A university insect laboratory studies where darkling beetles walk and what lies in front of them. It needs a steerable wireless camera backpack that a live beetle carries and a phone commands. The beetle cannot be told to turn its head, so the camera must pan by itself and look forward and slightly down, at the ground ahead. Beetles climb and tip over, so the camera must also pan with the animal on its side.

The laboratory builds its own instruments with a small laser cutter, a soldering bench and a microscope. The pack is used in dry conditions, indoors and out. It must come off for charging with only a light pull on the wing cases. It should be able to stay quiet while the beetle rests.

| Need | Target or limit |
|---|---|
| Volume | 10 a year |
| Pictures | monochrome, 160 × 120, 1 to 5 a second, by Bluetooth |
| Range to the phone | 10 m |
| Pan | 60° in all, in steps of 15° |
| Holding an angle | 30 s at any step, without drawing on the battery |
| Streaming on one charge | 1.1 h |
| Mass | at most 1.0 g |
| Size, with the camera's sweep | at most 27 long, 15 wide, 16 mm high |
| Sideways push on the lens | 10 mN; the camera may not turn past 45° or jam |
| Beetle's back | flat strip 2.4 mm wide, rounding at 3 mm radius into 25° slopes; 8 mm long and 10 mm wide free |
| Charger | two round pins, 0.5 mm thick, 2.54 mm apart |
| Parts and materials | at most 150 euros a pack |

The designer's answer:

**1. What one gram allows**

Sensor and radio take about 9 mA while streaming, so 1.1 h needs 10 mAh. A pouch cell of that size weighs about 0.5 g and measures 13.9 × 9 × 3 mm. Half a gram is left for everything else, and the cell becomes the chassis.

The hardest load case for the pan is 30° off centre with the beetle on its side. The hardest for the structure is 10 mN at the lens, 6.9 mm ahead of the pan axis: 0.069 N mm.

**2. A drive that holds without current**

- A 4 mm motor weighs about half a gram before its gear, which is the whole remainder.
- A heated shape-memory wire needs some 45 mA to hold. With 9 mA for streaming, the cell would last 10/54 = 0.19 h.
- A piezo bending blade is a capacitor. It holds its angle on its charge, so I choose it.

The blade has two PZT plates, 0.11 mm thick, on a 0.03 mm brass middle layer. At 220 V the field is 220/0.11 = 2 kV/mm. The blade's curvature is then about 0.0038 per mm, and over 10.5 mm of ceramic and 2.3 mm of passive tip the free stroke is 0.0038 × (10.5²/2 + 10.5 × 2.3) = 0.30 mm each way. Half that ceramic would give 0.10 mm, too little for the crank below.

**3. A crank of a quarter millimetre**

I estimate that blade and frame yield 6.7 mm/N. A crank of radius r uses r/2 of the stroke at 30°, which leaves a torque of (0.30 − r/2)/6.7 × 0.866r.

| Crank, mm | Torque at 30°, N mm |
|---|---|
| 0.15 | 0.0044 |
| 0.263 | 0.0057 |
| 0.50 | 0.0032 |

The load needs about 0.0054:

- Film hinges: 0.0022.
- Nine head wires: 0.0020, an estimate.
- Weight: 29 mg × 9.81 × 4.3 mm = 0.0012.

Only the middle crank exceeds that, and bowing of the films brings it to about 0.0055. A lead of 2 % on estimated loads doesn't show that the pan works. Its radius comes from a 0.2 mm sheet with a glue line and half a film's thickness on each face, so no machine has to set it.

The head wires are 0.016 mm copper-silver in a free arch 9 mm long. Stiffness rises with the fourth power of diameter, so 0.020 mm wires would take 0.0049 and stall the pan short of 30°.

**4. Hinges without play**

Pins with 0.02 mm of play on a 0.263 mm crank would lose about 4° at each joint, close to a whole step over three joints. I use PET film, 0.023 mm thick, bonded between phenolic plies.

The two main hinges are 1.0 mm long. Bending to 30° strains them 0.023 × 0.52/2 = 0.6 %; a 0.5 mm hinge would reach 1.2 %, the limit from which PET springs back. With the blade's push and the head's weight I estimate 1.1 %, too near that limit to rely on; cured hinges must be cycled and checked for set. Each of the two is a pair of necks 0.25 mm high at the ends of a 1.6 mm strip, which resists droop better than one neck in the middle.

**5. A frame that doesn't eat the stroke**

The blade's blocked force is 0.30/6.7 = 0.045 N. Two rails carry it from root to hinge, each 0.1 mm thick and 0.96 mm wide. In aluminium they yield about 0.03 mm. Phenolic, with a tenth of the stiffness, would yield 0.3 mm, the entire free stroke. The rails are therefore aluminium 5052. The web between them is two windowed phenolic skins on a PET film.

Two aluminium posts carry the arm, one of them leaning 9°, and a 0.5 mm brace leans in from the far side against sideways loads.

**6. Stops before dead centre**

A pushed head could turn the crank through dead centre and jam. A 0.3 mm phenolic stop plate catches it at 35° each way, well short of that. Both jaws act 0.59 mm from the axis, so 10 mN at the lens puts 0.069/0.59 = 0.12 N on a jaw. The plate lies midway between the upper and lower necks, so the head cannot tip out of it.

**7. Boards side by side**

A radio board stacked over the 1.2 mm drum core would lift its antenna to the height of the arm and hide the lower board's wire lands. Side by side on a 0.2 mm phenolic deck, both stay open to the iron. The pack is then 11 mm wide, or 13.5 mm with the head's sweep.

The converter makes 220 V with a tapped inductor, and zener diodes, not in the model yet, are to hold the rail under 235 V. Its 100 nF capacitor keeps about 45 nF at that voltage. The head follows after a sag of some 34 V, so with 30 nA of leakage I estimate 34 × 45/30 = 51 s. At 30° on its side the torque has no room for such a sag, and the drive needs more in hand.

The radio board carries an accelerometer, so that pictures can wait until the beetle moves. Two 0.7 mm eyelets, 2.54 mm apart, overhang the cell for the charger.

**8. The camera head**

Two 0.3 mm aluminium rods, 3.3 mm apart, hold the sensor board at top and bottom. The notch in the crank bar sets a 14° downward look. A 0.6 mm seat sets the lens's focus and is picked to suit each lens.

**9. Leaving the beetle alone**

A rubber pad stays on the wing cases. A PET saddle under the cell is taped to it and peels off for charging.

**Making, at ten a year**

- A 1,500 euro mould would use the whole 150 euros of each pack. Structural plates are therefore laser-cut from phenolic, PET, aluminium and brass sheet.
- Linkage plies are stacked on two pins, cured as one laminate and cut free, so the laser sets every hinge gap.
- The saddle is bent warm. The antenna and head rods are formed from wire.
- Boards are thin FR4; the converter is varnished.
- Bought: cell, piezo plates, nRF52832 radio chip, HM01B0 sensor, lens, drum core, accelerometer and the small electronic parts.

**Assembly and service**

1. Populate and test the boards.
2. Laminate the blade and measure its free stroke.
3. Build web, rails, blade and posts into the arm. Add the linkage with the blade discharged, then the stop plate.
4. Build the camera on its rods.
5. Glue the boards on the deck, stand the arm in its mortises, and add the brace.
6. Slide on the head, add the terminal strip and solder the wires.
7. Try the full sweep, then add cell and mount, and calibrate.

The cell is held with transfer tape, so a spent one peels off after its two wires are unsoldered.

**Check against the brief**

| Target | Verdict |
|---|---|
| Volume | no moulds or dies, but the small laser must first prove that it cuts the 0.4 mm aluminium posts |
| Pictures | to be tested at 5 a second |
| 10 m range | to be tested; the small antenna suits only about a sixth of the Bluetooth channels well |
| Pan 60° | to be tested; on its side the margin is 0.0055 against 0.0054 N mm |
| 15° steps | to be tested; set by charge, with no angle sensor |
| Hold 30 s | to be tested; estimate 51 s, not shown at 30° on its side |
| 1.1 h | to be tested; rated capacity gives 10/9 = 1.1 h, with almost nothing spare for panning; if the test falls short, a larger cell or a lower current is needed |
| 1.0 g | met by estimate, 0.8 g; weigh the first pack |
| Size | met: 23.7 × 13.5 × about 14 mm, within 27 × 15 × 16 |
| 10 mN push | to be tested; estimate 40° |
| Beetle's back | met: pad 7 mm long, 8.4 mm wide with its tab, on 8 × 10 free; its crown, radius and slopes are the back's own |
| Charger | met: 0.5 mm pins in 0.7 mm eyelets, both 2.54 mm apart, entering from below and rising under 1.7 mm, clear of the antenna |
| Light removal, quiet at rest | to be tested; peelable tape and the accelerometer serve them |
| 150 euros | not costed; sheet parts and catalogue chips serve it, but the parts list must be priced |
| Dry use, indoors and out | to be tested; measure leakage and sweep in outdoor heat and cold |

Three weak spots stay open. A hard push may strain the films to about 3 % and leave a set, so the hooks of the stop plate's jaws must sit closer to the crank's edges; until then the pack is handled by its cell and recalibrated after a knock. The narrow torque margin needs good ceramic and hair-fine wires, and also a taller blade or a lighter head. The chips' ball layouts must be held against their makers' drawings before boards are ordered.

design.py (build123d, millimetres) builds the pieces and their assembly, and ends with product, the parts list, where each made piece names the folder of its shop programs. Its other words: bodies: what moves as one, the first standing still; joins: how the copies of a body hold; joints: a tree, each at 0 in the pose drawn; stops: copies that meet at the end of a range; loops: pins that close a linkage; order: each copy with the way it comes from, and how far; show: about six seconds of the product at work; stands: false if it is held, hung or bolted down; mounted: what a wall, door or bench holds; flexes: a piece that bends as the hinge; in_place: wound, tied or threaded where it sits; yearly: how many are made in a year; spec: the ratings, loads, sizes and flows of such a product; drives: what moves each axis; tools: tool points with their payload; harnesses: wires and cables with their ends, holds and runs, cut to length. Part 1 of 2:

FILE: design.py
"""Steerable wireless camera backpack for a beetle: a piezo bimorph pans the head 60 degrees through a film-hinge linkage."""
from math import atan2, cos, degrees, radians, sin, sqrt, tan

from build123d import *


# The head looks along -x; y = 0 is the line of the posts.

# Stock
PLY = 0.1
FILM = 0.023
BOND = 0.02  # a glue line; beside the hinge films it is sheet adhesive, tacked on the plies and cut with them
POST_W, POST_T, BRACE_D = 0.5, 0.4, 0.5
ROD_D = 0.3
PLAY = 0.1  # of a tab in its slot, filled with glue
SEAT_PLAY = 0.2  # across a hole or slot, filled with glue
CLOSE_PLAY = 2 * BOND  # of the tabs that locate the pan axis and the head

# Mount: a pad that stays on the wing cases, and a saddle under the base strip that peels off it for charging
PAD_X, PAD_L, PAD_T = 0.6, 7.0, 0.5
PAD_TAB_X, PAD_TAB_W, PAD_TAB_L = 0.5, 0.6, 0.8
SADDLE_X, SADDLE_L, SADDLE_T = 2.5, 6.5, 0.25
CROWN_W, CROWN_R, WING_L, WING_ANGLE = 2.4, 3.0, 1.3, 25
STRIP_X, STRIP_L, STRIP_W = -0.8, 15.0, 3.0

# Cell
CELL_X, CELL_Y, CELL_Z = -1.3, -0.5, 2.0  # its near side lies under the converter's edge; the mount is centred under it
CELL_L, CELL_W, CELL_H, CELL_R = 13.9, 9.0, 3.0, 0.9
SHOULDER_L, SHOULDER_H, SHOULDER_R = 1.5, 2.0, 0.4  # the pouch thins toward its sealed end
WRAP_T, WRAP_SHORT = 0.04, 0.4
LAP_L, LAP_Z = 2.2, 0.3  # a second strip of tape lies over the shoulder
SEAL_L, SEAL_T, SEAL_Z = 1.0, 0.2, 1.7  # the sealed end, between the folded side seams
FOLD_T, FOLD_H = 0.2, 1.6
CELL_TAB_Y, CELL_TAB_W, CELL_TAB_T = 1.8, 2.0, 0.1
CURL_H, CURL_R, CURL_BACK = 1.5, 0.5, 1.2  # the tabs are curled up and back over the seal
SEALANT_L, SEALANT_W, SEALANT_T = 0.4, 2.6, 0.3
DECK_Z, DECK_T = CELL_Z + CELL_H, 0.2
BOARD_Z = DECK_Z + DECK_T

TWO_LAYER_T, FOUR_LAYER_T = 0.1, 0.25
CONVERTER_OUTLINE = [(0.2, -5.0), (10.1, -5.0), (10.4, -4.85), (12.55, -4.85), (13.3, -3.3), (13.3, 0.55), (0.5, 0.55), (0.2, 0.25)]
RADIO_OUTLINE = [(1.0, 1.4), (1.65, 0.75), (6.2, 0.75), (6.8, 0.6), (14.0, 0.6), (15.5, 2.2), (15.5, 5.8), (15.3, 6.0),
                 (7.4, 6.0), (6.8, 5.8), (2.3, 5.8), (1.0, 2.6)]
DECK_OUTLINE = [(1.0, -3.8), (12.2, -3.8), (13.2, -0.7), (13.2, 0.6), (14.0, 4.2), (14.0, 5.6), (12.4, 5.6), (11.0, 3.8), (1.0, 3.8)]
DECK_WINDOWS_X, DECK_WINDOWS_Y = [(1.8, 6.1), (6.7, 11.0)], [(-3.2, -0.7), (1.4, 3.2)]  # they lighten it
SENSOR_OUTLINE = [(-2.25, -1.2), (-1.25, -2.2), (1.15, -2.2), (1.55, -1.85), (2.05, -2.05), (2.05, 1.55), (1.75, 1.85), (-2.25, 1.85)]
TERMINAL_X, TERMINAL_Y, TERMINAL_Z = 1.3, POST_T / 2, 10.5
TERMINAL_L, TERMINAL_H, TERMINAL_CORNER = 2.2, 4.5, 0.35

# Wire lands of each board, by net; they are J1, J2 and so on in this order
CAMERA_NETS = ["GND", "+2V8", "MCLK", "PCLK", "LINE", "FRAME", "DATA", "SDA", "SCL"]
SENSOR_ROW, SENSOR_PITCH = (-1.8, 0.25), 0.3  # the row's middle; it runs down the board's far edge
SENSOR_LANDS = [(net, (SENSOR_ROW[0], SENSOR_ROW[1] + SENSOR_PITCH * (4 - k))) for k, net in enumerate(CAMERA_NETS)]
TERMINAL_LANDS = [(net, (x, -1.6 + 0.4 * k)) for x in (-0.2, 0.2) for k, net in enumerate(CAMERA_NETS)]
LINK_LANDS_X = {"UP": 3.25, "DOWN": 4.9, "SENSE": 8.35, "GND": 9.0, "VBAT": 10.75, "PWM": 11.4}
CONVERTER_LANDS = [*[(net, (x, -0.1)) for net, x in LINK_LANDS_X.items()], ("MID", (1.0, -4.35)), ("HV", (10.45, -3.4)), ("GND", (12.35, -3.45))]
RADIO_LANDS = [*[(net, (7.4 + 0.5 * k, 1.2)) for k, net in enumerate(CAMERA_NETS)],
               *[(net, (2.9 + 0.6 * k, 1.25)) for k, net in enumerate(LINK_LANDS_X)], ("GND", (1.75, 2.0)), ("CELL", (2.25, 3.4))]

# Charging eyelets, where the radio board overhangs the cell; they take test hooks or round pins at the 2.54 header pitch
EYELET_X, EYELET_Y, EYELET_PITCH, EYELET_D = 14.6, 2.55, 2.54, 0.7
EYELETS = [(net, (EYELET_X, EYELET_Y + EYELET_PITCH * k)) for k, net in enumerate(("GND", "VBAT"))]

RADIO_CHIP_AT, RADIO_CHIP_SIZE = (9.2, 3.3), (3.0, 3.2, 0.45)
PROTECTOR_AT, PROTECTOR_SIZE = (3.75, 5.0), (0.97, 0.97, 0.55)
REGULATOR_AT, REGULATOR_SIZE = (12.4, 2.3), (0.64, 0.64, 0.35)
CRYSTAL_AT, CRYSTAL_SIZE, LID_STEP = (6.3, 4.65), (2.0, 1.6, 0.5), 0.1
ACCELEROMETER_AT, ACCELEROMETER_SIZE = (4.2, 2.9), (2.0, 2.0, 1.0)  # LGA-12

# The converter's larger parts
NPN_AT, NPN_TURN, PNP_AT, PNP_TURN = [(1.85, -1.2), (4.8, -1.2)], -90, (5.7, -3.35), 180
SOT_SIZE, SOT_LIFT, SOT_DRAFT = (1.3, 2.9, 1.0), 0.1, 7  # SOT-23
SOT_PITCH, SOT_SPAN, SOT_KNEE, LEG_W, LEG_T = 0.95, 2.4, 0.85, 0.4, 0.12
SWITCH_AT, SWITCH_SIZE = (9.0, -1.9), (2.0, 2.0, 0.75)  # SON-6
DIODE_AT, DIODE_SIZE, DIODE_SPAN, DIODE_LEG_W = (11.1, -4.15), (1.2, 0.8, 0.6), 1.6, 0.3  # SOD-523
CAPACITOR_AT, CAPACITOR_SIZE, CAPACITOR_CAP = (8.7, -4.1), (2.0, 1.25, 1.25), 0.4  # 0805
RESISTOR_AT, RESISTOR_TURN, RESISTOR_SIZE, RESISTOR_CAP = (2.9, -2.85), 90, (1.6, 0.8, 0.45), 0.3  # 0603
CAP_PROUD, CAP_R = 0.03, 0.1  # the tinned ends of both

# Antenna: a helix with a level tail, which lies below the arm where nothing snags it. The tail is trimmed on the finished pack, to 2.44 GHz
ANTENNA_AT, ANTENNA_D, ANTENNA_LAP = (11.9, 5.5), 0.1, 0.8
ANTENNA_FOOT, ANTENNA_STEM, ANTENNA_TAIL, ANTENNA_BEND = 1.3, 0.5, 4.4, 0.2
HELIX_R, HELIX_PITCH, HELIX_TURNS = 1.0, 0.2, 4

# Tapped inductor
COIL_AT = (11.7, -1.9)
LEAD_D, LEAD_R, LEAD_ANGLES = 0.1, 1.65, (130, 203, 260)  # start, tap and end of the winding
COIL_SEAT_W, COIL_SEAT_T = 1.8, 0.6
DRUM_D, DRUM_H, DRUM_FLANGE, WINDING_D = 3.0, 1.2, 0.25, 2.7
DRUM_HUB_D = 1.2
DIMPLE_D, DIMPLE_H, DIMPLE_PITCH, DIMPLE_Y = 0.25, 0.05, 0.45, 0.6

# Frame of the arm; heights count from the blade's middle line
ARM_Z, ARM_H = 10.0, 2.1  # the clear height between the rails
FRAME_H = ARM_H + 2 * PLY
PAN_X, PAN_Y = -0.7, -2.2  # the pan axis, beside the frame's front
FILM_FACE = FILM / 2 + BOND  # from a hinge film's middle to the piece bonded on it
FRAME_FRONT, FRAME_REAR = PAN_X - FILM_FACE, 13.9
NOSE_X, NOSE_H = -1.7, 0.8
WEB_Y, WEB_T = -POST_T / 2, 2 * PLY + FILM  # the web's far face bears on the posts
WEB_MID = WEB_Y - WEB_T / 2
WINDOWS, WINDOW_H = [(0.2, 1.5), (1.9, 5.3), (6.1, 11.4)], 1.6
WEB_TABS, TAB_L = (3.6, 9.0), 0.9
RAIL_NEAR, RAIL_FAR = -0.76, 0.2
RAIL_TIP_X, RAIL_TIP_NEAR, RAIL_TIP_FAR, RAIL_TAPER_X = FRAME_FRONT - PLY, -0.6, -0.05, 0.4  # the rails narrow to the front plate
ROOT_EAR_Y, ROOT_EAR_R, REAR_PLATE_Y = -2.2, 0.3, -1.65
EAR_SLOT_Y, EAR_SLOT_W = -1.7, 0.3

# Posts
FRONT_POST_X, FRONT_POST_H = 1.7, 7.5
REAR_POST_X, REAR_POST_H, REAR_LEAN = 12.6, 7.3, 9  # at its foot; it leans forward
TENON_W, TENON_L = 0.3, 0.15  # into the deck; the post's shoulders keep it off the cell's tape
LEDGE_W, LEDGE_H = 1.0, 0.25  # the bottom rail sits on it
FOOT_W, FOOT_T = 1.0, 0.6  # the block round the front post's foot
BRACE_FOOT, BRACE_L, BRACE_LEAN = (13.4, 5.0), 8.5, 32  # it leans in from the far side
STAY_X, STAY_L = 0.9, 4.1  # stiffens the terminal strip
EYE_R = 0.6
FILLET_D, FILLET_TOP_D, FILLET_H = 1.05, 0.7, 0.7  # the glue round a post
POST_BEAD_L, POST_BEAD_W = 2.2, 1.0  # the glue round front post and stay, on the top rail
ROOT_BEAD_D, ROOT_BEAD_H = 1.4, 0.35  # the glue over the root's tabs

# Bimorph: 220 V, 2 kV/mm in the ceramic, swing its free tip 0.3 each way; blade and frame give 6.7 mm/N
BLADE_Y = -0.95
PZT_T = 0.11
SHIM_T = 0.03
BLADE_T = 2 * PZT_T + SHIM_T
PZT_FRONT, ROOT_X, TAIL_STEP, TAIL_X = 1.9, 12.4, 14.5, 15.0
TIP_H, ROOT_H, TAIL_H = 0.8, 1.9, 1.1  # glue fills the 0.1 between the live root and each rail
ROOT_TAB_X, ROOT_TAB_PROUD = (ROOT_X + FRAME_REAR) / 2, 0.1
BRIDGE_L, BRIDGE_LAP = 1.8, 0.5  # it laps the seam between tip stiffener and ceramic
FOIL_T, FOIL_H = 0.025, 0.5
FOIL_OUT = BLADE_T / 2 + FOIL_T
DOT_D, DOT_H = 0.9, 0.15  # silver epoxy over the end of each foil

# Linkage: three upright film hinges in two flat films. Both lie along the blade's push, one on each face of the crank block.
# Its plies are stacked on two pins, cured as one laminate and then cut free, so that the laser sets every gap.
PAN_RANGE, PAN_STEP = 30, 15
LINK_H = 1.6
BLOCK_W, BLOCK_T = 0.3, 0.2  # the sheet's thickness sets the crank
CRANK_R = BLOCK_T + 2 * FILM_FACE
# Each hinge is two necks with round roots, far apart so that the head does not droop.
# They are long enough to spring back from the range's ends, and tall enough not to bow under the blade's push.
HINGE_GAP, NECK_H, NECK_R = 1.0, 0.25, 0.08
TIP_GAP, TIP_NECK_H = 0.2, 0.6
COUPLER_L, COUPLER_T = 0.2, 0.3  # stop pad, coupler and tip socket come from one sheet
COUPLER_X = PAN_X + CRANK_R  # the middle of the coupler film
TIP_X = COUPLER_X + FILM_FACE
BLOCK_Y, LEAF_Y = PAN_Y - HINGE_GAP / 2 - BLOCK_W, PAN_Y + HINGE_GAP / 2  # near edges of the block, and of front plate and coupler
SOCKET_Y, SOCKET_FAR = LEAF_Y + COUPLER_L + TIP_GAP, BLADE_Y + BLADE_T / 2
LEAF_WINDOW_W, LEAF_WINDOW_H = 0.3, 0.9

# Crank bar: a strip as thick as the crank block is wide, square to the two rods that it carries
CRANK_X, CRANK_Z = -0.75, 9.55
CRANK_W, CRANK_H, CRANK_END_R = 0.75, 4.0, 0.3

# Stop plate: it lies level behind the crank bar, midway between the hinges' necks so that the head cannot tip out of its two jaws
PAN_STOP = 35  # each way, well short of the crank's dead centre
STOP_T, STOP_RIB_W, STOP_SHOULDER = 0.3, 0.25, 0.3  # the shoulder holds the rear jaw clear of the coupler
STOP_TAB_Y, STOP_TAB_W = -0.75, 0.2  # into the front plate
JAW_LAND, JAW_UNDERCUT, JAW_DEPTH, JAW_W, JAW_R = 0.1, 0.15, 0.25, 0.25, 0.08
CRANK_DRIFT = 0.05  # room in the rear jaw: the films bow aft as the blade pulls

# Head; lengths count forward along the optical axis from the crank bar's middle
HEAD_Y = BLOCK_Y + BLOCK_W / 2
HEAD_DIP = 14  # it looks a little down, at the ground ahead
ROD_PITCH, ROD_DROP = 3.3, 0.15  # the pair's middle lies a little under the optical axis
ROD_SEAT = 0.55  # the depth of a rod's slot in the crank bar
ROD_FILLET_D, ROD_FILLET_H, ROD_FILLET_R = 0.7, 1.0, 3.5  # the glue where a rod butts on the sensor board
BEAD_D, BEAD_WICK, BEAD_SLOPE = 0.92, 0.9, 35  # the glue round a rod's root, and how far it wicks along the rod
BEAD_BACK, HEEL_BACK = 0.1, 0.5  # the lower bead runs out behind the bar
WIRE_BEAD_L, HEAD_BEAD_L, WIRE_BEAD_W = 3.8, 3.2, 0.7  # the glue over the head wires' ends, on terminal strip and sensor board
SENSOR_BOARD_AT = 4.4
ROD_L = SENSOR_BOARD_AT - CRANK_W / 2 + ROD_SEAT
SENSOR_W, SENSOR_T = 2.3, 0.7
SPACER_HOLE = 1.7
HOUSING_W, HOUSING_L = SENSOR_W + 2 * (BOND + PLY), 1.7  # its walls lap the rim of the sensor, which centres lens and aperture on it
APERTURE_D, WALL_TAB = 0.6, 0.6
LENS_FLANGE_W, LENS_FLANGE_T, LENS_D, LENS_RISE = 2.26, 0.35, 1.5, 0.55
LENS_R = (LENS_D ** 2 / 4 + LENS_RISE ** 2) / (2 * LENS_RISE)
LENS_SEAT_T = 0.6  # with spacer and cover glass it makes the back focus of 1.0; it is picked to suit each lens
SENSOR_AT = SENSOR_BOARD_AT + FOUR_LAYER_T
SPACER_AT = SENSOR_AT + SENSOR_T
LENS_AT = SPACER_AT + PLY + LENS_SEAT_T
APERTURE_AT = LENS_AT + LENS_FLANGE_T + LENS_RISE - LENS_R + sqrt(LENS_R ** 2 - APERTURE_D ** 2 / 4)  # its rim seats on the lens

FROM_LEFT = (Align.MIN, Align.CENTER)
HANGING = (Align.CENTER, Align.MAX)
STANDING = (Align.CENTER, Align.CENTER, Align.MIN)


def rear_post_x(z):
    """Where the leaning post's centre is at height z."""
    return REAR_POST_X - (z - BOARD_Z) * tan(radians(REAR_LEAN))


BRACE_WAY = Vector(-tan(radians(REAR_LEAN + 5)), -tan(radians(BRACE_LEAN)), 1).normalized()
BRACE_TILT, BRACE_HEADING = BRACE_WAY.get_angle(Vector(0, 0, 1)), degrees(atan2(-BRACE_WAY.Y, -BRACE_WAY.X))


def brace_at(z):
    """Where the brace's centre is at height z."""
    run = (z - BOARD_Z) / BRACE_WAY.Z
    return BRACE_FOOT[0] + run * BRACE_WAY.X, BRACE_FOOT[1] + run * BRACE_WAY.Y


def draped_section(radius, thickness, near_wing=WING_L):
    """A flat crown with two wings that follow the beetle's back; the crown's underside is at height 0."""
    a = radians(WING_ANGLE)

    def spot(side, r, along=0.0):
        return side * (CROWN_W / 2 + r * sin(a) + along * cos(a)), r * cos(a) - radius - along * sin(a)

    with BuildSketch() as section:
        with BuildLine():
            for r in (radius, radius + thickness):
                Line((-CROWN_W / 2, r - radius), (CROWN_W / 2, r - radius))
                for side in (-1, 1):
                    RadiusArc((side * CROWN_W / 2, r - radius), spot(side, r), side * r)
            for side, wing in ((-1, near_wing), (1, WING_L)):
                Polyline(spot(side, radius), spot(side, radius, wing), spot(side, radius + thickness, wing), spot(side, radius + thickness))
        make_face()
    return section.sketch


def make_pad():
    with BuildPart() as pad:
        extrude(Plane.YZ * draped_section(CROWN_R, PAD_T), PAD_L, dir=(1, 0, 0))
        # tab for peeling it off the beetle
        extrude(Plane.YZ.offset(PAD_TAB_X) * draped_section(CROWN_R, PAD_T, WING_L + PAD_TAB_L), PAD_TAB_W, dir=(1, 0, 0))
    return pad.part


def make_saddle():
    with BuildPart() as saddle:
        extrude(Plane.YZ * draped_section(CROWN_R + PAD_T, SADDLE_T), SADDLE_L, dir=(1, 0, 0))
    return saddle.part


def make_base_strip():
    with BuildPart() as strip:
        with BuildSketch():
            RectangleRounded(STRIP_L, STRIP_W, 0.5, align=FROM_LEFT)
        extrude(amount=PLY)
    return strip.part


def pouch(inset, length):
    """The cell's swollen body, inset from the outside of its tape."""
    with BuildPart() as body:
        with BuildSketch(Plane.YZ):
            with Locations((0, SEAL_Z)):
                RectangleRounded(CELL_W - 2 * inset, SHOULDER_H - 2 * inset, SHOULDER_R - inset)
        with BuildSketch(Plane.YZ.offset(SHOULDER_L)) as full:
            with Locations((0, CELL_H / 2)):
                RectangleRounded(CELL_W - 2 * inset, CELL_H - 2 * inset, CELL_R - inset)
        loft()
        extrude(full.sketch, length - SHOULDER_L)
    return body.part


def make_cell():
    width = CELL_W - 2 * (WRAP_T + PLAY)
    with BuildPart() as cell:
        add(pouch(WRAP_T, CELL_L))
        fillet(cell.faces().sort_by(Axis.X)[-1].edges(), WRAP_SHORT)
        with BuildSketch(Plane.YZ):
            with Locations((0, SEAL_Z)):
                Rectangle(width - FOLD_T, SEAL_T)
                with GridLocations(width - FOLD_T, 1, 2, 1):
                    SlotOverall(FOLD_H, FOLD_T, rotation=90)
                with GridLocations(2 * CELL_TAB_Y, 1, 2, 1):
                    Rectangle(CELL_TAB_W, CELL_TAB_T, mode=Mode.SUBTRACT)
        extrude(amount=-SEAL_L)
    return cell.part


def make_cell_wrap():
    with BuildPart() as wrap:
        add(pouch(-WRAP_T, LAP_L))
        split(bisect_by=Plane.XY.offset(LAP_Z))
        add(pouch(0, CELL_L - WRAP_SHORT))
        add(pouch(WRAP_T, CELL_L), mode=Mode.SUBTRACT)
    return wrap.part


def make_cell_tab():
    front = -SEALANT_L - CURL_R
    with BuildPart() as tab:
        with BuildLine(Plane.XZ) as curl:
            FilletPolyline((SEAL_L, 0), (front, 0), (front, CURL_H), (CURL_BACK - SEALANT_L, CURL_H), radius=CURL_R)
        with BuildSketch(Plane.YZ):
            Rectangle(CELL_TAB_W, CELL_TAB_T)
        sweep(path=curl.line)
    return tab.part


def make_tab_sealant():
    with BuildPart() as sealant:
        with BuildSketch(Plane.YZ):
            SlotOverall(SEALANT_W, SEALANT_T)
            Rectangle(CELL_TAB_W, CELL_TAB_T, mode=Mode.SUBTRACT)
        extrude(amount=-SEALANT_L)
    return sealant.part


def make_deck():
    with BuildPart() as deck:
        with BuildSketch() as outline:
            Polygon(*DECK_OUTLINE, align=None)
            fillet(outline.vertices(), 0.3)
            for front, rear in DECK_WINDOWS_X:
                for near, far in DECK_WINDOWS_Y:
                    with Locations((front, near)):
                        RectangleRounded(rear - front, far - near, 0.3, align=Align.MIN, mode=Mode.SUBTRACT)
            with Locations((FRONT_POST_X, 0), (REAR_POST_X, 0)):
                Rectangle(TENON_W + CLOSE_PLAY, POST_T + PLAY, mode=Mode.SUBTRACT)
        extrude(amount=DECK_T)
    return deck.part


POST_HOLES = [((x, 0), POST_W + SEAT_PLAY) for x in (FRONT_POST_X, REAR_POST_X)]
BRACE_HOLE = (brace_at(BOARD_Z + FOUR_LAYER_T), BRACE_D + SEAT_PLAY)


def bare_board(outline, thickness, holes=()):
    with BuildPart() as board:
        with BuildSketch():
            Polygon(*outline, align=None)
            for at, d in holes:
                with Locations(at):
                    Circle(d / 2, mode=Mode.SUBTRACT)
        extrude(amount=thickness)
    return board.part


def make_converter_board():
    return bare_board(CONVERTER_OUTLINE, TWO_LAYER_T, POST_HOLES)


def make_radio_board():
    return bare_board(RADIO_OUTLINE, FOUR_LAYER_T, [BRACE_HOLE, *[(at, EYELET_D) for _, at in EYELETS]])


def make_sensor_board():
    return bare_board(SENSOR_OUTLINE, FOUR_LAYER_T)


def make_terminal_strip():
    with BuildPart() as strip:
        with BuildSketch() as outline:
            Rectangle(TERMINAL_L, TERMINAL_H)
            chamfer(outline.vertices().group_by(Axis.X)[0], TERMINAL_CORNER)
        extrude(amount=TWO_LAYER_T)
    return strip.part


def make_coil_seat():
    with BuildPart() as seat:
        with BuildSketch():
            RectangleRounded(COIL_SEAT_W, COIL_SEAT_W, 0.3)
        extrude(amount=COIL_SEAT_T)
    return seat.part


def make_drum_core():
    with BuildPart() as core:
        with BuildSketch(Plane.XZ) as half:
            Rectangle(DRUM_D / 2, DRUM_H, align=Align.MIN)
            fillet(half.vertices().group_by(Axis.X)[-1], 0.08)
            with Locations((DRUM_HUB_D / 2, DRUM_FLANGE)):
                Rectangle(DRUM_D, DRUM_H - 2 * DRUM_FLANGE, align=Align.MIN, mode=Mode.SUBTRACT)
        revolve(axis=Axis.Z)
        with Locations((0, DIMPLE_Y, DRUM_H)), GridLocations(DIMPLE_PITCH, 1, 2, 1):
            Hole(DIMPLE_D / 2, DIMPLE_H)
    return core.part


def make_winding():
    with BuildPart() as winding:
        with BuildSketch(Plane.XZ) as half:
            with Locations((DRUM_HUB_D / 2, DRUM_FLANGE)):
                Rectangle((WINDING_D - DRUM_HUB_D) / 2, DRUM_H - 2 * DRUM_FLANGE, align=Align.MIN)
            fillet(half.vertices().group_by(Axis.X)[-1], 0.2)
        revolve(axis=Axis.Z)
        for angle in LEAD_ANGLES:
            with BuildLine(Plane.XZ.rotated((0, 0, angle))) as lead:
                FilletPolyline((DRUM_HUB_D, DRUM_H / 2), (LEAD_R, DRUM_H / 2), (LEAD_R, -COIL_SEAT_T), radius=0.2)
            with BuildSketch(Plane(lead.line @ 0, z_dir=lead.line % 0)):
                Circle(LEAD_D / 2)
            sweep(path=lead.line)
    return winding.part


def make_radio_chip():
    with BuildPart() as chip:
        Box(*RADIO_CHIP_SIZE, align=STANDING)
        chamfer(chip.edges().group_by(Axis.Z)[0], 0.12)
    return chip.part


def make_protection_chip():
    with BuildPart() as chip:
        Box(*PROTECTOR_SIZE, align=STANDING)
    return chip.part


def make_regulator():
    with BuildPart() as chip:
        Box(*REGULATOR_SIZE, align=STANDING)
    return chip.part


def make_crystal():
    length, width, height = CRYSTAL_SIZE
    with BuildPart() as crystal:
        with BuildSketch():
            RectangleRounded(length, width, 0.1)
        extrude(amount=height - LID_STEP)
        with BuildSketch():
            RectangleRounded(length - 2 * LID_STEP, width - 2 * LID_STEP, 0.2)
        extrude(amount=height)
    return crystal.part


def leadless_package(size):
    with BuildPart() as package:
        Box(*size, align=STANDING)
        chamfer(package.edges().group_by(Axis.Z)[-1], 0.04)
    return package.part


def make_accelerometer():
    return leadless_package(ACCELEROMETER_SIZE)


def make_boost_transistor():
    return leadless_package(SWITCH_SIZE)


def make_transistor():
    """SOT-23: base and emitter on gull wings toward -x, the collector toward +x."""
    width, length, height = SOT_SIZE
    seam = SOT_LIFT + height / 2
    with BuildPart() as leg:
        with BuildLine(Plane.XZ) as wing:
            FilletPolyline((width / 4, seam), (SOT_KNEE, seam), (SOT_KNEE, LEG_T / 2), (SOT_SPAN / 2, LEG_T / 2), radius=LEG_T)
        with BuildSketch(Plane.YZ.offset(width / 4)):
            with Locations((0, seam)):
                Rectangle(LEG_W, LEG_T)
        sweep(path=wing.line)
    with BuildPart() as transistor:
        with BuildSketch(Plane.XY.offset(seam)) as plan:
            Rectangle(width, length)
        for way in (1, -1):
            extrude(plan.sketch, way * height / 2, taper=SOT_DRAFT)
        with Locations(Pos(0, 0), *[Pos(0, side * SOT_PITCH) * Rot(0, 0, 180) for side in (-1, 1)]):
            add(leg.part)
    return transistor.part


def make_boost_diode():
    length, width, height = DIODE_SIZE
    with BuildPart() as diode:
        with BuildSketch():
            Rectangle(length, width)
        extrude(amount=height, taper=SOT_DRAFT)
        Box(DIODE_SPAN, DIODE_LEG_W, LEG_T, align=STANDING)
    return diode.part


def ceramic_chip(size, cap):
    length, width, height = size
    with BuildPart() as chip:
        with GridLocations(length - cap, 1, 2, 1):
            Box(cap, width, height, align=STANDING)
        fillet(chip.edges().filter_by(Axis.X), CAP_R)
        with BuildSketch(Plane.YZ):
            with Locations((0, height / 2)):
                RectangleRounded(width - 2 * CAP_PROUD, height - 2 * CAP_PROUD, CAP_R - CAP_PROUD)
        extrude(amount=length / 2 - cap, both=True)
    return chip.part


def make_storage_capacitor():
    return ceramic_chip(CAPACITOR_SIZE, CAPACITOR_CAP)


def make_emitter_resistor():
    return ceramic_chip(RESISTOR_SIZE, RESISTOR_CAP)


def make_antenna():
    """A foot along -x, a stem, the helix, and a tail that leaves its last turn toward +x."""
    r = ANTENNA_BEND
    middle = (-ANTENNA_FOOT + r, -HELIX_R, ANTENNA_STEM + 2 * r)
    turns = Pos(middle) * Rot(0, 0, 90) * Helix(HELIX_PITCH, HELIX_TURNS * HELIX_PITCH, HELIX_R, lefthand=True)
    below = turns @ 0 - (turns % 0) * 2 * r
    with BuildPart() as antenna:
        with BuildLine() as way:
            FilletPolyline((0, 0, 0), (below.X, 0, 0), below, turns @ 0, radius=r)
            add([turns.trim(k / HELIX_TURNS, (k + 1) / HELIX_TURNS) for k in range(HELIX_TURNS)])
            Line(turns @ 1, turns @ 1 + (turns % 1) * ANTENNA_TAIL)
        with BuildSketch(Plane.YZ):
            Circle(ANTENNA_D / 2)
        sweep(path=way.wire())
    return antenna.part


def post_outline(height, lean):
    """A post that leans toward -x; it stands on the shoulders beside its tenon."""
    slope, ledge = tan(radians(lean)), BOTTOM_RAIL_Z - BOARD_Z
    with BuildSketch() as outline:
        Polygon((-POST_W / 2, 0), (POST_W / 2, 0), (POST_W / 2 - height * slope, height), (-POST_W / 2 - height * slope, height), align=None)
        Rectangle(TENON_W, TENON_L, align=HANGING)
        with Locations((-ledge * slope, ledge)):
            Rectangle(LEDGE_W, LEDGE_H, align=HANGING)
    return outline.sketch


def make_front_post():
    with BuildPart() as post:
        extrude(post_outline(FRONT_POST_H, 0), POST_T)
    return post.part


def make_rear_post():
    with BuildPart() as post:
        extrude(post_outline(REAR_POST_H, REAR_LEAN), POST_T)
    return post.part


def make_post_foot():
    with BuildPart() as foot:
        with BuildSketch():
            RectangleRounded(FOOT_W + PLAY, FOOT_W, 0.1)
            Rectangle(POST_W + CLOSE_PLAY, POST_T + PLAY, mode=Mode.SUBTRACT)
        extrude(amount=FOOT_T)
    return foot.part


def make_stay():  # too fine for the saw, so cut square from plate
    with BuildPart() as rod:
        with BuildSketch():
            Rectangle(STAY_L, ROD_D, align=FROM_LEFT)
        extrude(amount=ROD_D)
    return rod.part


def make_brace():
    """Slides down through the top rail's eye and the radio board until it stands on the deck."""
    with BuildPart() as brace:
        Cylinder(BRACE_D / 2, BRACE_L, align=STANDING)
    return brace.part


def glue_cone(lean):
    """The glue where a post that leans toward -x leaves a plate."""
    with BuildPart() as glue:
        with BuildSketch():
            Ellipse(FILLET_D / 2 / cos(radians(lean)), FILLET_D / 2)
        with BuildSketch(Plane.XY.offset(FILLET_H)):
            with Locations((-FILLET_H * tan(radians(lean)), 0)):
                Ellipse(FILLET_TOP_D / 2 / cos(radians(lean)), FILLET_TOP_D / 2)
        loft()
    return glue.part


def make_rear_fillet():
    with BuildPart() as glue:
        add(glue_cone(REAR_LEAN))
        extrude(Plane.XZ * post_outline(REAR_POST_H, REAR_LEAN), POST_T / 2, both=True, mode=Mode.SUBTRACT)
    return glue.part


def make_brace_fillet():
    with BuildPart() as glue:
        add(glue_cone(BRACE_TILT))
        Cylinder(BRACE_D / 2, 4 * FILLET_H, rotation=(0, -BRACE_TILT, 0), mode=Mode.SUBTRACT)
    return glue.part


def make_post_bead():
    """Lies on the top rail between stay and front post, against the terminal strip."""
    apart = FRONT_POST_X - STAY_X
    with BuildPart() as glue:
        with BuildSketch():
            SlotOverall(POST_BEAD_L, POST_BEAD_W)
            split(bisect_by=Plane.XZ, keep=Keep.BOTTOM)
        revolve(axis=Axis.X, revolution_arc=180)
        split(bisect_by=Plane.XZ.offset(-TERMINAL_Y))
        with Locations((apart / 2, 0)):
            Box(POST_W, POST_T, 2 * POST_BEAD_W, mode=Mode.SUBTRACT)
        with Locations((-apart / 2, TERMINAL_Y)):
            Box(ROD_D, 2 * ROD_D, 2 * POST_BEAD_W, mode=Mode.SUBTRACT)
    return glue.part


def make_root_bead():
    with BuildPart() as glue:
        revolve(dome(ROOT_BEAD_D, ROOT_BEAD_H), Axis.Z)
        with GridLocations(1, 2 * FOIL_OUT + PLY, 1, 2):
            Box(TAB_L, PLY, ROOT_TAB_PROUD, align=STANDING, mode=Mode.SUBTRACT)
    return glue.part


def make_rod_fillet():
    lip = (ROD_D / 2 + BOND, ROD_FILLET_H)
    with BuildPart() as glue:
        with BuildSketch(Plane.XZ):
            with BuildLine():
                Polyline(lip, (ROD_D / 2, ROD_FILLET_H), (ROD_D / 2, 0), (ROD_FILLET_D / 2, 0))
                RadiusArc((ROD_FILLET_D / 2, 0), lip, ROD_FILLET_R)
            make_face()
        revolve(axis=Axis.Z)
    return glue.part


def rod_bead(side, back):
    """The glue round a rod's root and the crank bar's upper (1) or lower (-1) end; the rod lies along -x."""
    r, lip = BEAD_D / 2, (-BEAD_WICK, ROD_D / 2 + BOND)
    shoulder = Vector(0, r).rotate(Axis.Z, BEAD_SLOPE)
    with BuildPart() as glue:
        with BuildSketch(Plane.XZ):
            with BuildLine():
                TangentArc(shoulder, lip, tangent=shoulder.rotate(Axis.Z, 90))
                Polyline(lip, (-BEAD_WICK, ROD_D / 2), (0, ROD_D / 2), (0, 0), (back + r, 0))
                RadiusArc((back, r), (back + r, 0), r)
                Line((0, r), (back, r))
                RadiusArc(shoulder, (0, r), r)
            make_face()
        revolve(axis=Axis.X)
        with BuildSketch():
            with Locations((0, -side * ROD_PITCH / 2)):
                RectangleRounded(CRANK_W, CRANK_H, CRANK_END_R)
        extrude(amount=(BLOCK_W + BOND) / 2, both=True, mode=Mode.SUBTRACT)
    return glue.part


def make_crank_bead():
    return rod_bead(1, BEAD_BACK)


def make_heel_bead():
    return rod_bead(-1, HEEL_BACK)


def land_bead(length):
    """Covers a row of lands, so that the wires bend clear of their solder."""
    with BuildPart() as glue:
        with BuildSketch():
            SlotOverall(length, WIRE_BEAD_W)
            split(bisect_by=Plane.XZ, keep=Keep.BOTTOM)
        revolve(axis=Axis.X, revolution_arc=180)
    return glue.part


def make_wire_bead():
    return land_bead(WIRE_BEAD_L)


def make_head_bead():
    return land_bead(HEAD_BEAD_L)


def web_outline():
    with BuildSketch() as outline:
        with Locations((FRAME_FRONT, 0)):
            Rectangle(FRAME_REAR - FRAME_FRONT, ARM_H, align=FROM_LEFT)
        with Locations((NOSE_X, 0)):
            Rectangle(FRAME_FRONT - NOSE_X, NOSE_H, align=FROM_LEFT)
        with Locations(*[(x, 0) for x in WEB_TABS]):
            Rectangle(TAB_L, FRAME_H)
    return outline.sketch


def make_web_skin():
    with BuildPart() as skin:
        extrude(web_outline(), PLY)
        with BuildSketch():
            for front, rear in WINDOWS:
                with Locations((front, 0)):
                    RectangleRounded(rear - front, WINDOW_H, 0.1, align=FROM_LEFT)
        extrude(amount=PLY, mode=Mode.SUBTRACT)
    return skin.part


def make_web_film():
    with BuildPart() as film:
        extrude(web_outline(), FILM)
    return film.part


def rail(z, braced):
    """A flange of the frame, its underside at height z: slots for the web and the blade's root, and eyes for the posts."""
    post_x = rear_post_x(z + PLY / 2)
    with BuildPart() as flange:
        with BuildSketch() as plan:
            Polygon((RAIL_TIP_X, RAIL_TIP_NEAR), (FRAME_REAR, RAIL_NEAR), (FRAME_REAR, RAIL_FAR), (RAIL_TAPER_X, RAIL_FAR), (RAIL_TIP_X, RAIL_TIP_FAR), align=None)
            Polygon((ROOT_X - 0.6, WEB_MID), (ROOT_X - 0.1, ROOT_EAR_Y), (FRAME_REAR, ROOT_EAR_Y), (FRAME_REAR, WEB_MID), align=None)
            fillet(plan.vertices().group_by(Axis.Y)[0], ROOT_EAR_R)
            if braced:
                eye = Vector(brace_at(z + PLY / 2))
                SlotCenterPoint((eye + Vector(post_x, 0)) / 2, eye, 2 * EYE_R + PLY)
                with Locations(eye):
                    SlotOverall(BRACE_D + SEAT_PLAY + PLAY, BRACE_D + PLAY, rotation=BRACE_HEADING, mode=Mode.SUBTRACT)
            else:
                with Locations((post_x, 0)):
                    Circle(EYE_R)
            with Locations((post_x, 0), (FRONT_POST_X, 0)):
                Rectangle(POST_W + PLAY, POST_T + PLAY, mode=Mode.SUBTRACT)
            with Locations((STAY_X, TERMINAL_Y)):
                Rectangle(ROD_D + PLAY, 2 * ROD_D + PLAY, mode=Mode.SUBTRACT)
            with Locations(*[(x, WEB_MID) for x in WEB_TABS]):
                Rectangle(TAB_L + CLOSE_PLAY, WEB_T + CLOSE_PLAY, mode=Mode.SUBTRACT)
            with Locations((ROOT_TAB_X, BLADE_Y)):
                Rectangle(TAB_L + SEAT_PLAY, 2 * (FOIL_OUT + PLY) + PLAY, mode=Mode.SUBTRACT)
            with Locations((ROOT_TAB_X, EAR_SLOT_Y)):
                RectangleRounded(TAB_L, EAR_SLOT_W, 0.1, mode=Mode.SUBTRACT)
        extrude(amount=PLY)
    return flange.part


TOP_RAIL_Z, BOTTOM_RAIL_Z = ARM_Z + ARM_H / 2, ARM_Z - ARM_H / 2 - PLY


def make_top_rail():
    return rail(TOP_RAIL_Z, braced=True)


def make_bottom_rail():
    return rail(BOTTOM_RAIL_Z, braced=False)


def make_front_plate():
    """Slips over the web's nose between the rails; it is the fixed leaf of the pan hinge."""
    with BuildPart() as plate:
        with BuildSketch():
            with Locations((LEAF_Y, 0)):
                Rectangle(RAIL_TIP_FAR - LEAF_Y, LINK_H, align=FROM_LEFT)
            with Locations((RAIL_TIP_NEAR, 0)):
                Rectangle(RAIL_TIP_FAR - RAIL_TIP_NEAR, ARM_H, align=FROM_LEFT)
            with Locations((WEB_MID, 0)):
                Rectangle(WEB_T + CLOSE_PLAY, NOSE_H + SEAT_PLAY, mode=Mode.SUBTRACT)
            with Locations(((LEAF_Y + BLADE_Y) / 2, 0)):
                RectangleRounded(LEAF_WINDOW_W, LEAF_WINDOW_H, 0.1, mode=Mode.SUBTRACT)
            with Locations((STOP_TAB_Y, 0)):
                Rectangle(STOP_TAB_W + CLOSE_PLAY, STOP_T + CLOSE_PLAY, mode=Mode.SUBTRACT)
        extrude(amount=PLY)
    return plate.part


def stop_jaw(side, edge, room=0):
    """Land, throat, hook, knuckle and back of the rear (1) or front (-1) jaw, for an edge of the crank so far from the pan film.
    The crank seats on the land, and the hook keeps its edge from sliding off as the films give."""
    face, hook = HINGE_GAP / 2, edge + room
    corners = [(edge - JAW_LAND, face), (hook + JAW_UNDERCUT, face), (hook, face + JAW_DEPTH), (hook + JAW_W, face + JAW_DEPTH), (hook + JAW_W, face - JAW_LAND)]
    return [Vector(PAN_X, PAN_Y) + Vector(side * along, -out).rotate(Axis.Z, side * PAN_STOP) for along, out in corners]


def make_stop_plate():
    """Catches a head that is knocked or pushed past its range. Its rib is tabbed into the front plate, and its shoulder seats on that plate's edge."""
    bar_front = CRANK_X - CRANK_W / 2 / cos(radians(HEAD_DIP)) - (ARM_Z + STOP_T / 2 - CRANK_Z) * tan(radians(HEAD_DIP))
    front_jaw, rear_jaw = stop_jaw(-1, PAN_X - bar_front), stop_jaw(1, TIP_X + COUPLER_T - PAN_X, CRANK_DRIFT)
    seat, nose = FRAME_FRONT - PLY, WEB_Y - WEB_T - BOND
    with BuildPart() as plate:
        with BuildSketch() as outline:
            Polygon((seat, nose), (seat - STOP_RIB_W, nose), (seat - STOP_RIB_W, BLADE_Y), *reversed(front_jaw), *rear_jaw,
                    (FRAME_FRONT, LEAF_Y - STOP_SHOULDER), (FRAME_FRONT, LEAF_Y), (seat, LEAF_Y), align=None)
            for _, throat, _, knuckle, _ in (front_jaw, rear_jaw):
                fillet([outline.vertices().sort_by_distance(corner)[0] for corner in (throat, knuckle)], JAW_R)
            with Locations((seat, STOP_TAB_Y)):
                Rectangle(PLY, STOP_TAB_W, align=FROM_LEFT)
        extrude(amount=STOP_T)
    return plate.part


def make_rear_plate():
    """Closes the frame behind the root; the blade's tail and its foils pass through."""
    with BuildPart() as plate:
        with BuildSketch():
            with Locations((REAR_PLATE_Y, 0)):
                Rectangle(RAIL_FAR - REAR_PLATE_Y, FRAME_H, align=FROM_LEFT)
            with Locations((BLADE_Y, 0)):
                Rectangle(2 * FOIL_OUT + SEAT_PLAY, TAIL_H + SEAT_PLAY, mode=Mode.SUBTRACT)
        extrude(amount=PLY)
    return plate.part


def active_outline():
    with BuildSketch() as taper:
        Polygon((PZT_FRONT, -TIP_H / 2), (ROOT_X, -ROOT_H / 2), (ROOT_X, ROOT_H / 2), (PZT_FRONT, TIP_H / 2), align=None)
    return taper.sketch


def root_outline(tail_end):
    with BuildSketch() as root:
        with Locations((ROOT_X, 0)):
            Rectangle(FRAME_REAR - ROOT_X, ROOT_H, align=FROM_LEFT)
            Rectangle(tail_end - ROOT_X, TAIL_H, align=FROM_LEFT)
    return root.sketch


def tip_outline():
    with BuildSketch() as tip:
        with Locations((TIP_X, 0)):
            Rectangle(PZT_FRONT - TIP_X, TIP_H, align=FROM_LEFT)
    return tip.sketch


def make_middle_layer():
    with BuildPart() as shim:
        for outline in (tip_outline(), active_outline(), root_outline(TAIL_X)):
            extrude(outline, SHIM_T)
    return shim.part


def make_piezo_plate():
    with BuildPart() as plate:
        for outline in (active_outline(), root_outline(TAIL_STEP)):
            extrude(outline, PZT_T)
    return plate.part


def make_root_stiffener():
    with BuildPart() as stiffener:
        with BuildSketch():
            with Locations((ROOT_TAB_X, 0)):
                Rectangle(FRAME_REAR - ROOT_X, ARM_H)
                Rectangle(TAB_L, FRAME_H + 2 * ROOT_TAB_PROUD)
            with Locations((ROOT_X, 0)):
                Circle(DOT_D / 2 + PLAY, mode=Mode.SUBTRACT)
        extrude(amount=PLY)
    return stiffener.part


def make_tip_stiffener():
    with BuildPart() as stiffener:
        extrude(tip_outline(), PZT_T)
    return stiffener.part


def make_tip_bridge():
    with BuildPart() as bridge:
        with BuildSketch():
            with Locations((PZT_FRONT + BRIDGE_LAP - BRIDGE_L, 0)):
                Rectangle(BRIDGE_L, TIP_H, align=FROM_LEFT)
        extrude(amount=PLY)
    return bridge.part


def make_electrode_foil():
    """Bonded with silver epoxy on a plate's outer electrode; its end on the tail takes the solder."""
    with BuildPart() as foil:
        with BuildSketch():
            with Locations((ROOT_X, 0)):
                Circle(DOT_D / 2)
                Rectangle(TAIL_STEP - ROOT_X, FOIL_H, align=FROM_LEFT)
        extrude(amount=FOIL_T)
    return foil.part


def dome(d, rise):
    """Half the section of a spherical cap."""
    with BuildSketch() as half:
        with BuildLine():
            RadiusArc((0, rise), (d / 2, 0), (d * d / 4 + rise * rise) / (2 * rise))
            Polyline((d / 2, 0), (0, 0), (0, rise))
        make_face()
    return Plane.XZ * half.sketch


def make_contact_dot():
    with BuildPart() as dot:
        revolve(dome(DOT_D, DOT_H), Axis.Z)
    return dot.part


def link_strip(near_y, width):
    """A ply of the linkage, at its place across the arm."""
    with BuildSketch() as strip:
        with Locations((near_y, 0)):
            Rectangle(width, LINK_H, align=FROM_LEFT)
    return strip.sketch


def hinge_film(far_y, gaps):
    """A strip from the crank block to far_y, with a window at each hinge: (near edge, length, height of its necks)."""
    with BuildPart() as film:
        extrude(link_strip(BLOCK_Y, far_y - BLOCK_Y), FILM)
        with BuildSketch():
            for y, length, neck in gaps:
                with Locations((y, 0)):
                    RectangleRounded(length, LINK_H - 2 * neck, NECK_R, align=FROM_LEFT)
        extrude(amount=FILM, mode=Mode.SUBTRACT)
    return film.part


def make_pan_film():
    """From the crank block to the front plate; the bare necks between them are the pan bearing."""
    return hinge_film(BLADE_Y, [(LEAF_Y - HINGE_GAP, HINGE_GAP, NECK_H)])


def make_coupler_film():
    """From the crank block to the tip socket; the bare necks on both sides of the coupler are hinges."""
    return hinge_film(SOCKET_FAR, [(LEAF_Y - HINGE_GAP, HINGE_GAP, NECK_H), (SOCKET_Y - TIP_GAP, TIP_GAP, TIP_NECK_H)])


def make_crank_block():
    with BuildPart() as block:
        extrude(link_strip(BLOCK_Y, BLOCK_W), BLOCK_T)
    return block.part


def make_crank_skin():
    with BuildPart() as skin:
        extrude(link_strip(BLOCK_Y, BLOCK_W), PLY)
    return skin.part


def make_stop_pad():
    """The ply on the crank's back; it meets the rear jaw as far out as the crank bar meets the front one."""
    with BuildPart() as pad:
        extrude(link_strip(BLOCK_Y, BLOCK_W), COUPLER_T)
    return pad.part


def make_coupler():
    with BuildPart() as coupler:
        extrude(link_strip(LEAF_Y, COUPLER_L), COUPLER_T)
    return coupler.part


def make_tip_socket():
    """A loose fork round the blade's tip: the films centre the crank while its glue cures, with the blade discharged."""
    with BuildPart() as socket:
        extrude(link_strip(SOCKET_Y, SOCKET_FAR - SOCKET_Y), COUPLER_T)
        with BuildSketch():
            with Locations((SOCKET_FAR, 0)):
                Rectangle(2 * BLADE_T + PLAY, TIP_H + SEAT_PLAY)
        extrude(amount=COUPLER_T, mode=Mode.SUBTRACT)
    return socket.part


def make_crank_bar():
    """A slot at each end takes a rod. The notch behind takes the upright crank block with its films and skin, and so sets the head's dip."""
    with BuildPart() as bar:
        with BuildSketch():
            RectangleRounded(CRANK_W, CRANK_H, CRANK_END_R)
            with Locations(*[(-CRANK_W / 2, side * ROD_PITCH / 2) for side in (-1, 1)]):
                Rectangle(ROD_SEAT, ROD_D + CLOSE_PLAY, align=FROM_LEFT, mode=Mode.SUBTRACT)
            with Locations(Rot(0, 0, -HEAD_DIP) * Pos(FRAME_FRONT - PLY - CRANK_X, ARM_Z - CRANK_Z)):
                Rectangle(CRANK_W, LINK_H + CLOSE_PLAY, align=FROM_LEFT, mode=Mode.SUBTRACT)
        extrude(amount=BLOCK_W)
    return bar.part


def make_head_rod():
    with BuildPart() as rod:
        Cylinder(ROD_D / 2, ROD_L, align=STANDING)
    return rod.part


def make_image_sensor():
    with BuildPart() as sensor:
        Box(SENSOR_W, SENSOR_W, SENSOR_T, align=STANDING)
        chamfer(sensor.edges().group_by(Axis.Z)[0], 0.15)
    return sensor.part


def lens_ring(thickness):
    with BuildPart() as plate:
        with BuildSketch():
            Rectangle(SENSOR_W, SENSOR_W)
            Circle(SPACER_HOLE / 2, mode=Mode.SUBTRACT)
        extrude(amount=thickness)
    return plate.part

def make_spacer():
    return lens_ring(PLY)


def make_lens_seat():
    return lens_ring(LENS_SEAT_T)


def make_aperture_plate():
    with BuildPart() as plate:
        with BuildSketch():
            Rectangle(HOUSING_W, HOUSING_W)
            Circle(APERTURE_D / 2, mode=Mode.SUBTRACT)
            with PolarLocations(HOUSING_W / 2, 4):
                Rectangle(2 * PLY, WALL_TAB + PLAY, mode=Mode.SUBTRACT)
        extrude(amount=PLY)
    return plate.part


def make_housing_wall():
    """Four alike, each butting on the next and tabbed into the aperture plate."""
    with BuildPart() as wall:
        with BuildSketch():
            Rectangle(HOUSING_W - PLY, HOUSING_L, align=(Align.MIN, Align.MAX))
            with Locations((HOUSING_W / 2, 0)):
                Rectangle(WALL_TAB, 2 * PLY)
        extrude(amount=PLY)
    return wall.part


def make_lens():
    with BuildPart() as lens:
        Box(LENS_FLANGE_W, LENS_FLANGE_W, LENS_FLANGE_T, align=STANDING)
        revolve(Pos(0, 0, LENS_FLANGE_T) * dome(LENS_D, LENS_RISE), Axis.Z)
    return lens.part


def upright(far_y):
    """Stands a flat piece on edge along the arm, its thickness toward -y."""
    return Pos(0, far_y, ARM_Z) * Rot(90, 0, 0)


def across(front_x):
    """Stands a flat piece across the arm, its thickness toward +x."""
    return Pos(front_x, 0, ARM_Z) * Plane.YZ.location


CRANK_PLACE = Pos(CRANK_X, HEAD_Y, CRANK_Z) * Rot(0, -HEAD_DIP, 0)


def on_crank(up):
    """In the crank bar's middle plane: x points back along the rods, y up the bar."""
    return CRANK_PLACE * Pos(0, 0, up) * Rot(90, 0, 0)


def on_head(forward):
    """On the optical axis: z looks forward, y is up."""
    return CRANK_PLACE * Plane((-forward, 0, ROD_DROP), x_dir=(0, -1, 0), z_dir=(-1, 0, 0)).location


ROD_PLACES = [on_head(SENSOR_BOARD_AT) * Pos(0, side * ROD_PITCH / 2 - ROD_DROP) * Rot(180, 0, 0) for side in (-1, 1)]
SADDLE_Z = CELL_Z - PLY - SADDLE_T
COIL_Z = BOARD_Z + TWO_LAYER_T + COIL_SEAT_T
TAB_PLACES = [Pos(CELL_X - SEAL_L, CELL_Y + side * CELL_TAB_Y, CELL_Z + SEAL_Z) for side in (-1, 1)]
BLADE_SIDES = [upright(BLADE_Y - SHIM_T / 2), upright(BLADE_Y + BLADE_T / 2)]
TERMINAL_PLACE = Pos(TERMINAL_X, TERMINAL_Y, TERMINAL_Z) * Rot(-90, 0, 0)
BRACE_END_Z = BOARD_Z + BRACE_D / 2 * sin(radians(BRACE_TILT))  # the rim of its square end stands on the deck
ROD_UPRIGHT = Rot(0, -90, 0) * Pos(0, 0, -ROD_D / 2)
CONVERTER_TOP, RADIO_TOP, RAIL_TOP = BOARD_Z + TWO_LAYER_T, BOARD_Z + FOUR_LAYER_T, TOP_RAIL_Z + PLY

if __name__ == "__main__":
    web_skin, wall, transistor = make_web_skin(), make_housing_wall(), make_transistor()
    assembly = Compound(children=[
        Pos(PAD_X, CELL_Y, SADDLE_Z - PAD_T) * make_pad(),  # Pad-1
        Pos(SADDLE_X, CELL_Y, SADDLE_Z) * make_saddle(),  # Saddle-1
        Pos(STRIP_X, CELL_Y, CELL_Z - PLY) * make_base_strip(),  # Base strip-1
        Pos(CELL_X, CELL_Y, CELL_Z) * make_cell(),  # Cell-1
        Pos(CELL_X, CELL_Y, CELL_Z) * make_cell_wrap(),  # Cell wrap-1
        *[place * make_cell_tab() for place in TAB_PLACES],  # Cell tab
        *[place * make_tab_sealant() for place in TAB_PLACES],  # Tab sealant
        Pos(0, 0, DECK_Z) * make_deck(),  # Deck-1
        Pos(0, 0, BOARD_Z) * make_converter_board(),  # Converter board-1
        *[Pos(*at, CONVERTER_TOP) * Rot(0, 0, NPN_TURN) * transistor for at in NPN_AT],  # NPN transistor
        Pos(*PNP_AT, CONVERTER_TOP) * Rot(0, 0, PNP_TURN) * transistor,  # PNP transistor-1
        Pos(*RESISTOR_AT, CONVERTER_TOP) * Rot(0, 0, RESISTOR_TURN) * make_emitter_resistor(),  # Emitter resistor-1
        Pos(*SWITCH_AT, CONVERTER_TOP) * make_boost_transistor(),  # Boost transistor-1
        Pos(*DIODE_AT, CONVERTER_TOP) * make_boost_diode(),  # Boost diode-1
        Pos(*CAPACITOR_AT, CONVERTER_TOP) * make_storage_capacitor(),  # Storage capacitor-1
        Pos(0, 0, BOARD_Z) * make_radio_board(),  # Radio board-1
        Pos(*RADIO_CHIP_AT, RADIO_TOP) * make_radio_chip(),  # Radio chip-1
        Pos(*PROTECTOR_AT, RADIO_TOP) * make_protection_chip(),  # Protection chip-1
        Pos(*REGULATOR_AT, RADIO_TOP) * make_regulator(),  # Regulator-1
        Pos(*CRYSTAL_AT, RADIO_TOP) * make_crystal(),  # Crystal-1
        Pos(*ACCELEROMETER_AT, RADIO_TOP) * make_accelerometer(),  # Accelerometer-1
        Pos(*ANTENNA_AT, RADIO_TOP) * Pos(ANTENNA_LAP / 2, 0, ANTENNA_D / 2) * make_antenna(),  # Antenna-1
        Pos(*COIL_AT, COIL_Z - COIL_SEAT_T) * make_coil_seat(),  # Coil seat-1
        Pos(*COIL_AT, COIL_Z) * make_drum_core(),  # Drum core-1
        Pos(*COIL_AT, COIL_Z) * make_winding(),  # Winding-1
        Pos(FRONT_POST_X, POST_T / 2, BOARD_Z) * Rot(90, 0, 0) * make_front_post(),  # Front post-1
        Pos(REAR_POST_X, POST_T / 2, BOARD_Z) * Rot(90, 0, 0) * make_rear_post(),  # Rear post-1
        Pos(*brace_at(BRACE_END_Z), BRACE_END_Z) * Rot(0, 0, BRACE_HEADING) * Rot(0, -BRACE_TILT, 0) * make_brace(),  # Brace-1
        Pos(FRONT_POST_X, 0, CONVERTER_TOP) * make_post_foot(),  # Post foot-1
        Pos((FRONT_POST_X + STAY_X) / 2, 0, RAIL_TOP) * make_post_bead(),  # Post bead-1
        Pos(ROOT_TAB_X, BLADE_Y, RAIL_TOP) * make_root_bead(),  # Root bead-1
        Pos(rear_post_x(CONVERTER_TOP), 0, CONVERTER_TOP) * make_rear_fillet(),  # Rear fillet-1
        *[Pos(*brace_at(z), z) * Rot(0, 0, BRACE_HEADING) * make_brace_fillet() for z in (RADIO_TOP, RAIL_TOP)],  # Brace fillet
        Pos(STAY_X, TERMINAL_Y - ROD_D / 2, TERMINAL_Z - TERMINAL_H / 2) * ROD_UPRIGHT * make_stay(),  # Stay-1
        TERMINAL_PLACE * make_terminal_strip(),  # Terminal strip-1
        *[upright(y) * web_skin for y in (WEB_Y, WEB_Y - PLY - FILM)],  # Web skin
        upright(WEB_Y - PLY) * make_web_film(),  # Web film-1
        Pos(0, 0, TOP_RAIL_Z) * make_top_rail(),  # Top rail-1
        Pos(0, 0, BOTTOM_RAIL_Z) * make_bottom_rail(),  # Bottom rail-1
        across(FRAME_FRONT - PLY) * make_front_plate(),  # Front plate-1
        Pos(0, 0, ARM_Z - STOP_T / 2) * make_stop_plate(),  # Stop plate-1
        across(FRAME_REAR) * make_rear_plate(),  # Rear plate-1
        upright(BLADE_Y + SHIM_T / 2) * make_middle_layer(),  # Middle layer-1
        *[side * make_piezo_plate() for side in BLADE_SIDES],  # Piezo plate
        *[upright(y) * make_root_stiffener() for y in (BLADE_Y - FOIL_OUT, BLADE_Y + FOIL_OUT + PLY)],  # Root stiffener
        *[side * make_tip_stiffener() for side in BLADE_SIDES],  # Tip stiffener
        *[upright(y) * make_tip_bridge() for y in (BLADE_Y - BLADE_T / 2, BLADE_Y + BLADE_T / 2 + PLY)],  # Tip bridge
        *[upright(y) * make_electrode_foil() for y in (BLADE_Y - BLADE_T / 2, BLADE_Y + BLADE_T / 2 + FOIL_T)],  # Electrode foil
        *[Pos(ROOT_X, BLADE_Y + side * FOIL_OUT, ARM_Z) * Rot(-90 * side, 0, 0) * make_contact_dot() for side in (-1, 1)],  # Contact dot
        across(PAN_X - FILM / 2) * make_pan_film(),  # Pan film-1
        across(PAN_X + FILM_FACE) * make_crank_block(),  # Crank block-1
        across(COUPLER_X - FILM / 2) * make_coupler_film(),  # Coupler film-1
        across(FRAME_FRONT - PLY) * make_crank_skin(),  # Crank skin-1
        across(TIP_X) * make_stop_pad(),  # Stop pad-1
        across(TIP_X) * make_coupler(),  # Coupler-1
        across(TIP_X) * make_tip_socket(),  # Tip socket-1
        on_crank(0) * Pos(0, 0, -BLOCK_W / 2) * make_crank_bar(),  # Crank bar-1
        *[place * make_head_rod() for place in ROD_PLACES],  # Head rod
        *[place * make_rod_fillet() for place in ROD_PLACES],  # Rod fillet
        on_crank(ROD_PITCH / 2) * make_crank_bead(),  # Crank bead-1
        on_crank(-ROD_PITCH / 2) * make_heel_bead(),  # Heel bead-1
        on_head(SENSOR_BOARD_AT) * make_sensor_board(),  # Sensor board-1
        on_head(SENSOR_AT) * Pos(SENSOR_ROW) * Rot(0, 0, 90) * make_head_bead(),  # Head bead-1
        TERMINAL_PLACE * Pos(*TERMINAL_LANDS[4][1], TWO_LAYER_T) * Rot(0, 0, 90) * make_wire_bead(),  # Wire bead-1
        on_head(SENSOR_AT) * make_image_sensor(),  # Image sensor-1
        on_head(SPACER_AT) * make_spacer(),  # Spacer-1
        on_head(SPACER_AT + PLY) * make_lens_seat(),  # Lens seat-1
        on_head(LENS_AT) * make_lens(),  # Lens-1
        *[on_head(APERTURE_AT) * Rot(0, 0, 90 * k) * Pos(-HOUSING_W / 2, HOUSING_W / 2) * Rot(90, 0, 0) * wall for k in range(4)],  # Housing wall
        on_head(APERTURE_AT) * make_aperture_plate(),  # Aperture plate-1
    ])

CARBON = "#2c2c38 plastic"
CELL = "LiPo pouch cell 3.7 V 10 mAh, taped, with solder tabs"
UP, DOWN, NEAR, FAR, FRONT, REAR = [0, 0, 1], [0, 0, -1], [0, -1, 0], [0, 1, 0], [-1, 0, 0], [1, 0, 0]
AHEAD = [-cos(radians(HEAD_DIP)), 0, -sin(radians(HEAD_DIP))]
BEHIND = [-v for v in AHEAD]
TAB_SOLDER_X, TAB_TOP = CELL_X - SEAL_L - SEALANT_L / 2, CELL_Z + SEAL_Z + CURL_H + CELL_TAB_T / 2
RADIO_PARTS = ["Radio chip-1", "Protection chip-1", "Regulator-1", "Crystal-1", "Accelerometer-1", "Antenna-1"]
CONVERTER_PARTS = ["Boost transistor-1", "Boost diode-1", "Emitter resistor-1", "NPN transistor-1", "NPN transistor-2", "PNP transistor-1", "Storage capacitor-1"]
HOOK_UP = {"kind": "enamelled copper wire AWG42 orange", "d": 0.07}
HAIR = {"kind": "enamelled copper-silver flex wire AWG54 grey", "d": 0.025}


def made(name, material, finish, **more):
    return {name: {"folder": name.lower().replace(" ", "_"), "material": material, "finish": finish, **more}}


def glued(first, *others):
    return [[first, other, "glue"] for other in others]


def put(way, *copies, travel=4):
    return [{"put": [copy], "from": way, "travel": travel} for copy in copies]


def poured(*copies):
    return [{"put": [copy], "in_place": "poured"} for copy in copies]


def land(board, number, out):
    """A wire's end, lap-soldered on a land of a board."""
    return {"board": f"{board}-1", "ref": f"J{number}", "out": out}


def soldered(copy, at, out):
    return {"on": copy, "by": "solder", "at": at, "out": out}


def harness(name, wire, places, wires, after="@terminal"):
    """Single enamelled wires, each on a way of its own: (net, amps, first end, free length, points, second end)."""
    ends, runs, cables = {}, [], []
    for net, amps, first, length, points, second in wires:
        a, b = (f"{place} {net}" for place in places)
        ends |= {a: first, b: second}
        runs.append([a, round(length, 1), *points, b])
        cables.append({**wire, "from": a, "to": b, "amps": amps})
    return {"name": name, "after": after, "ends": ends, "runs": runs, "cables": cables}
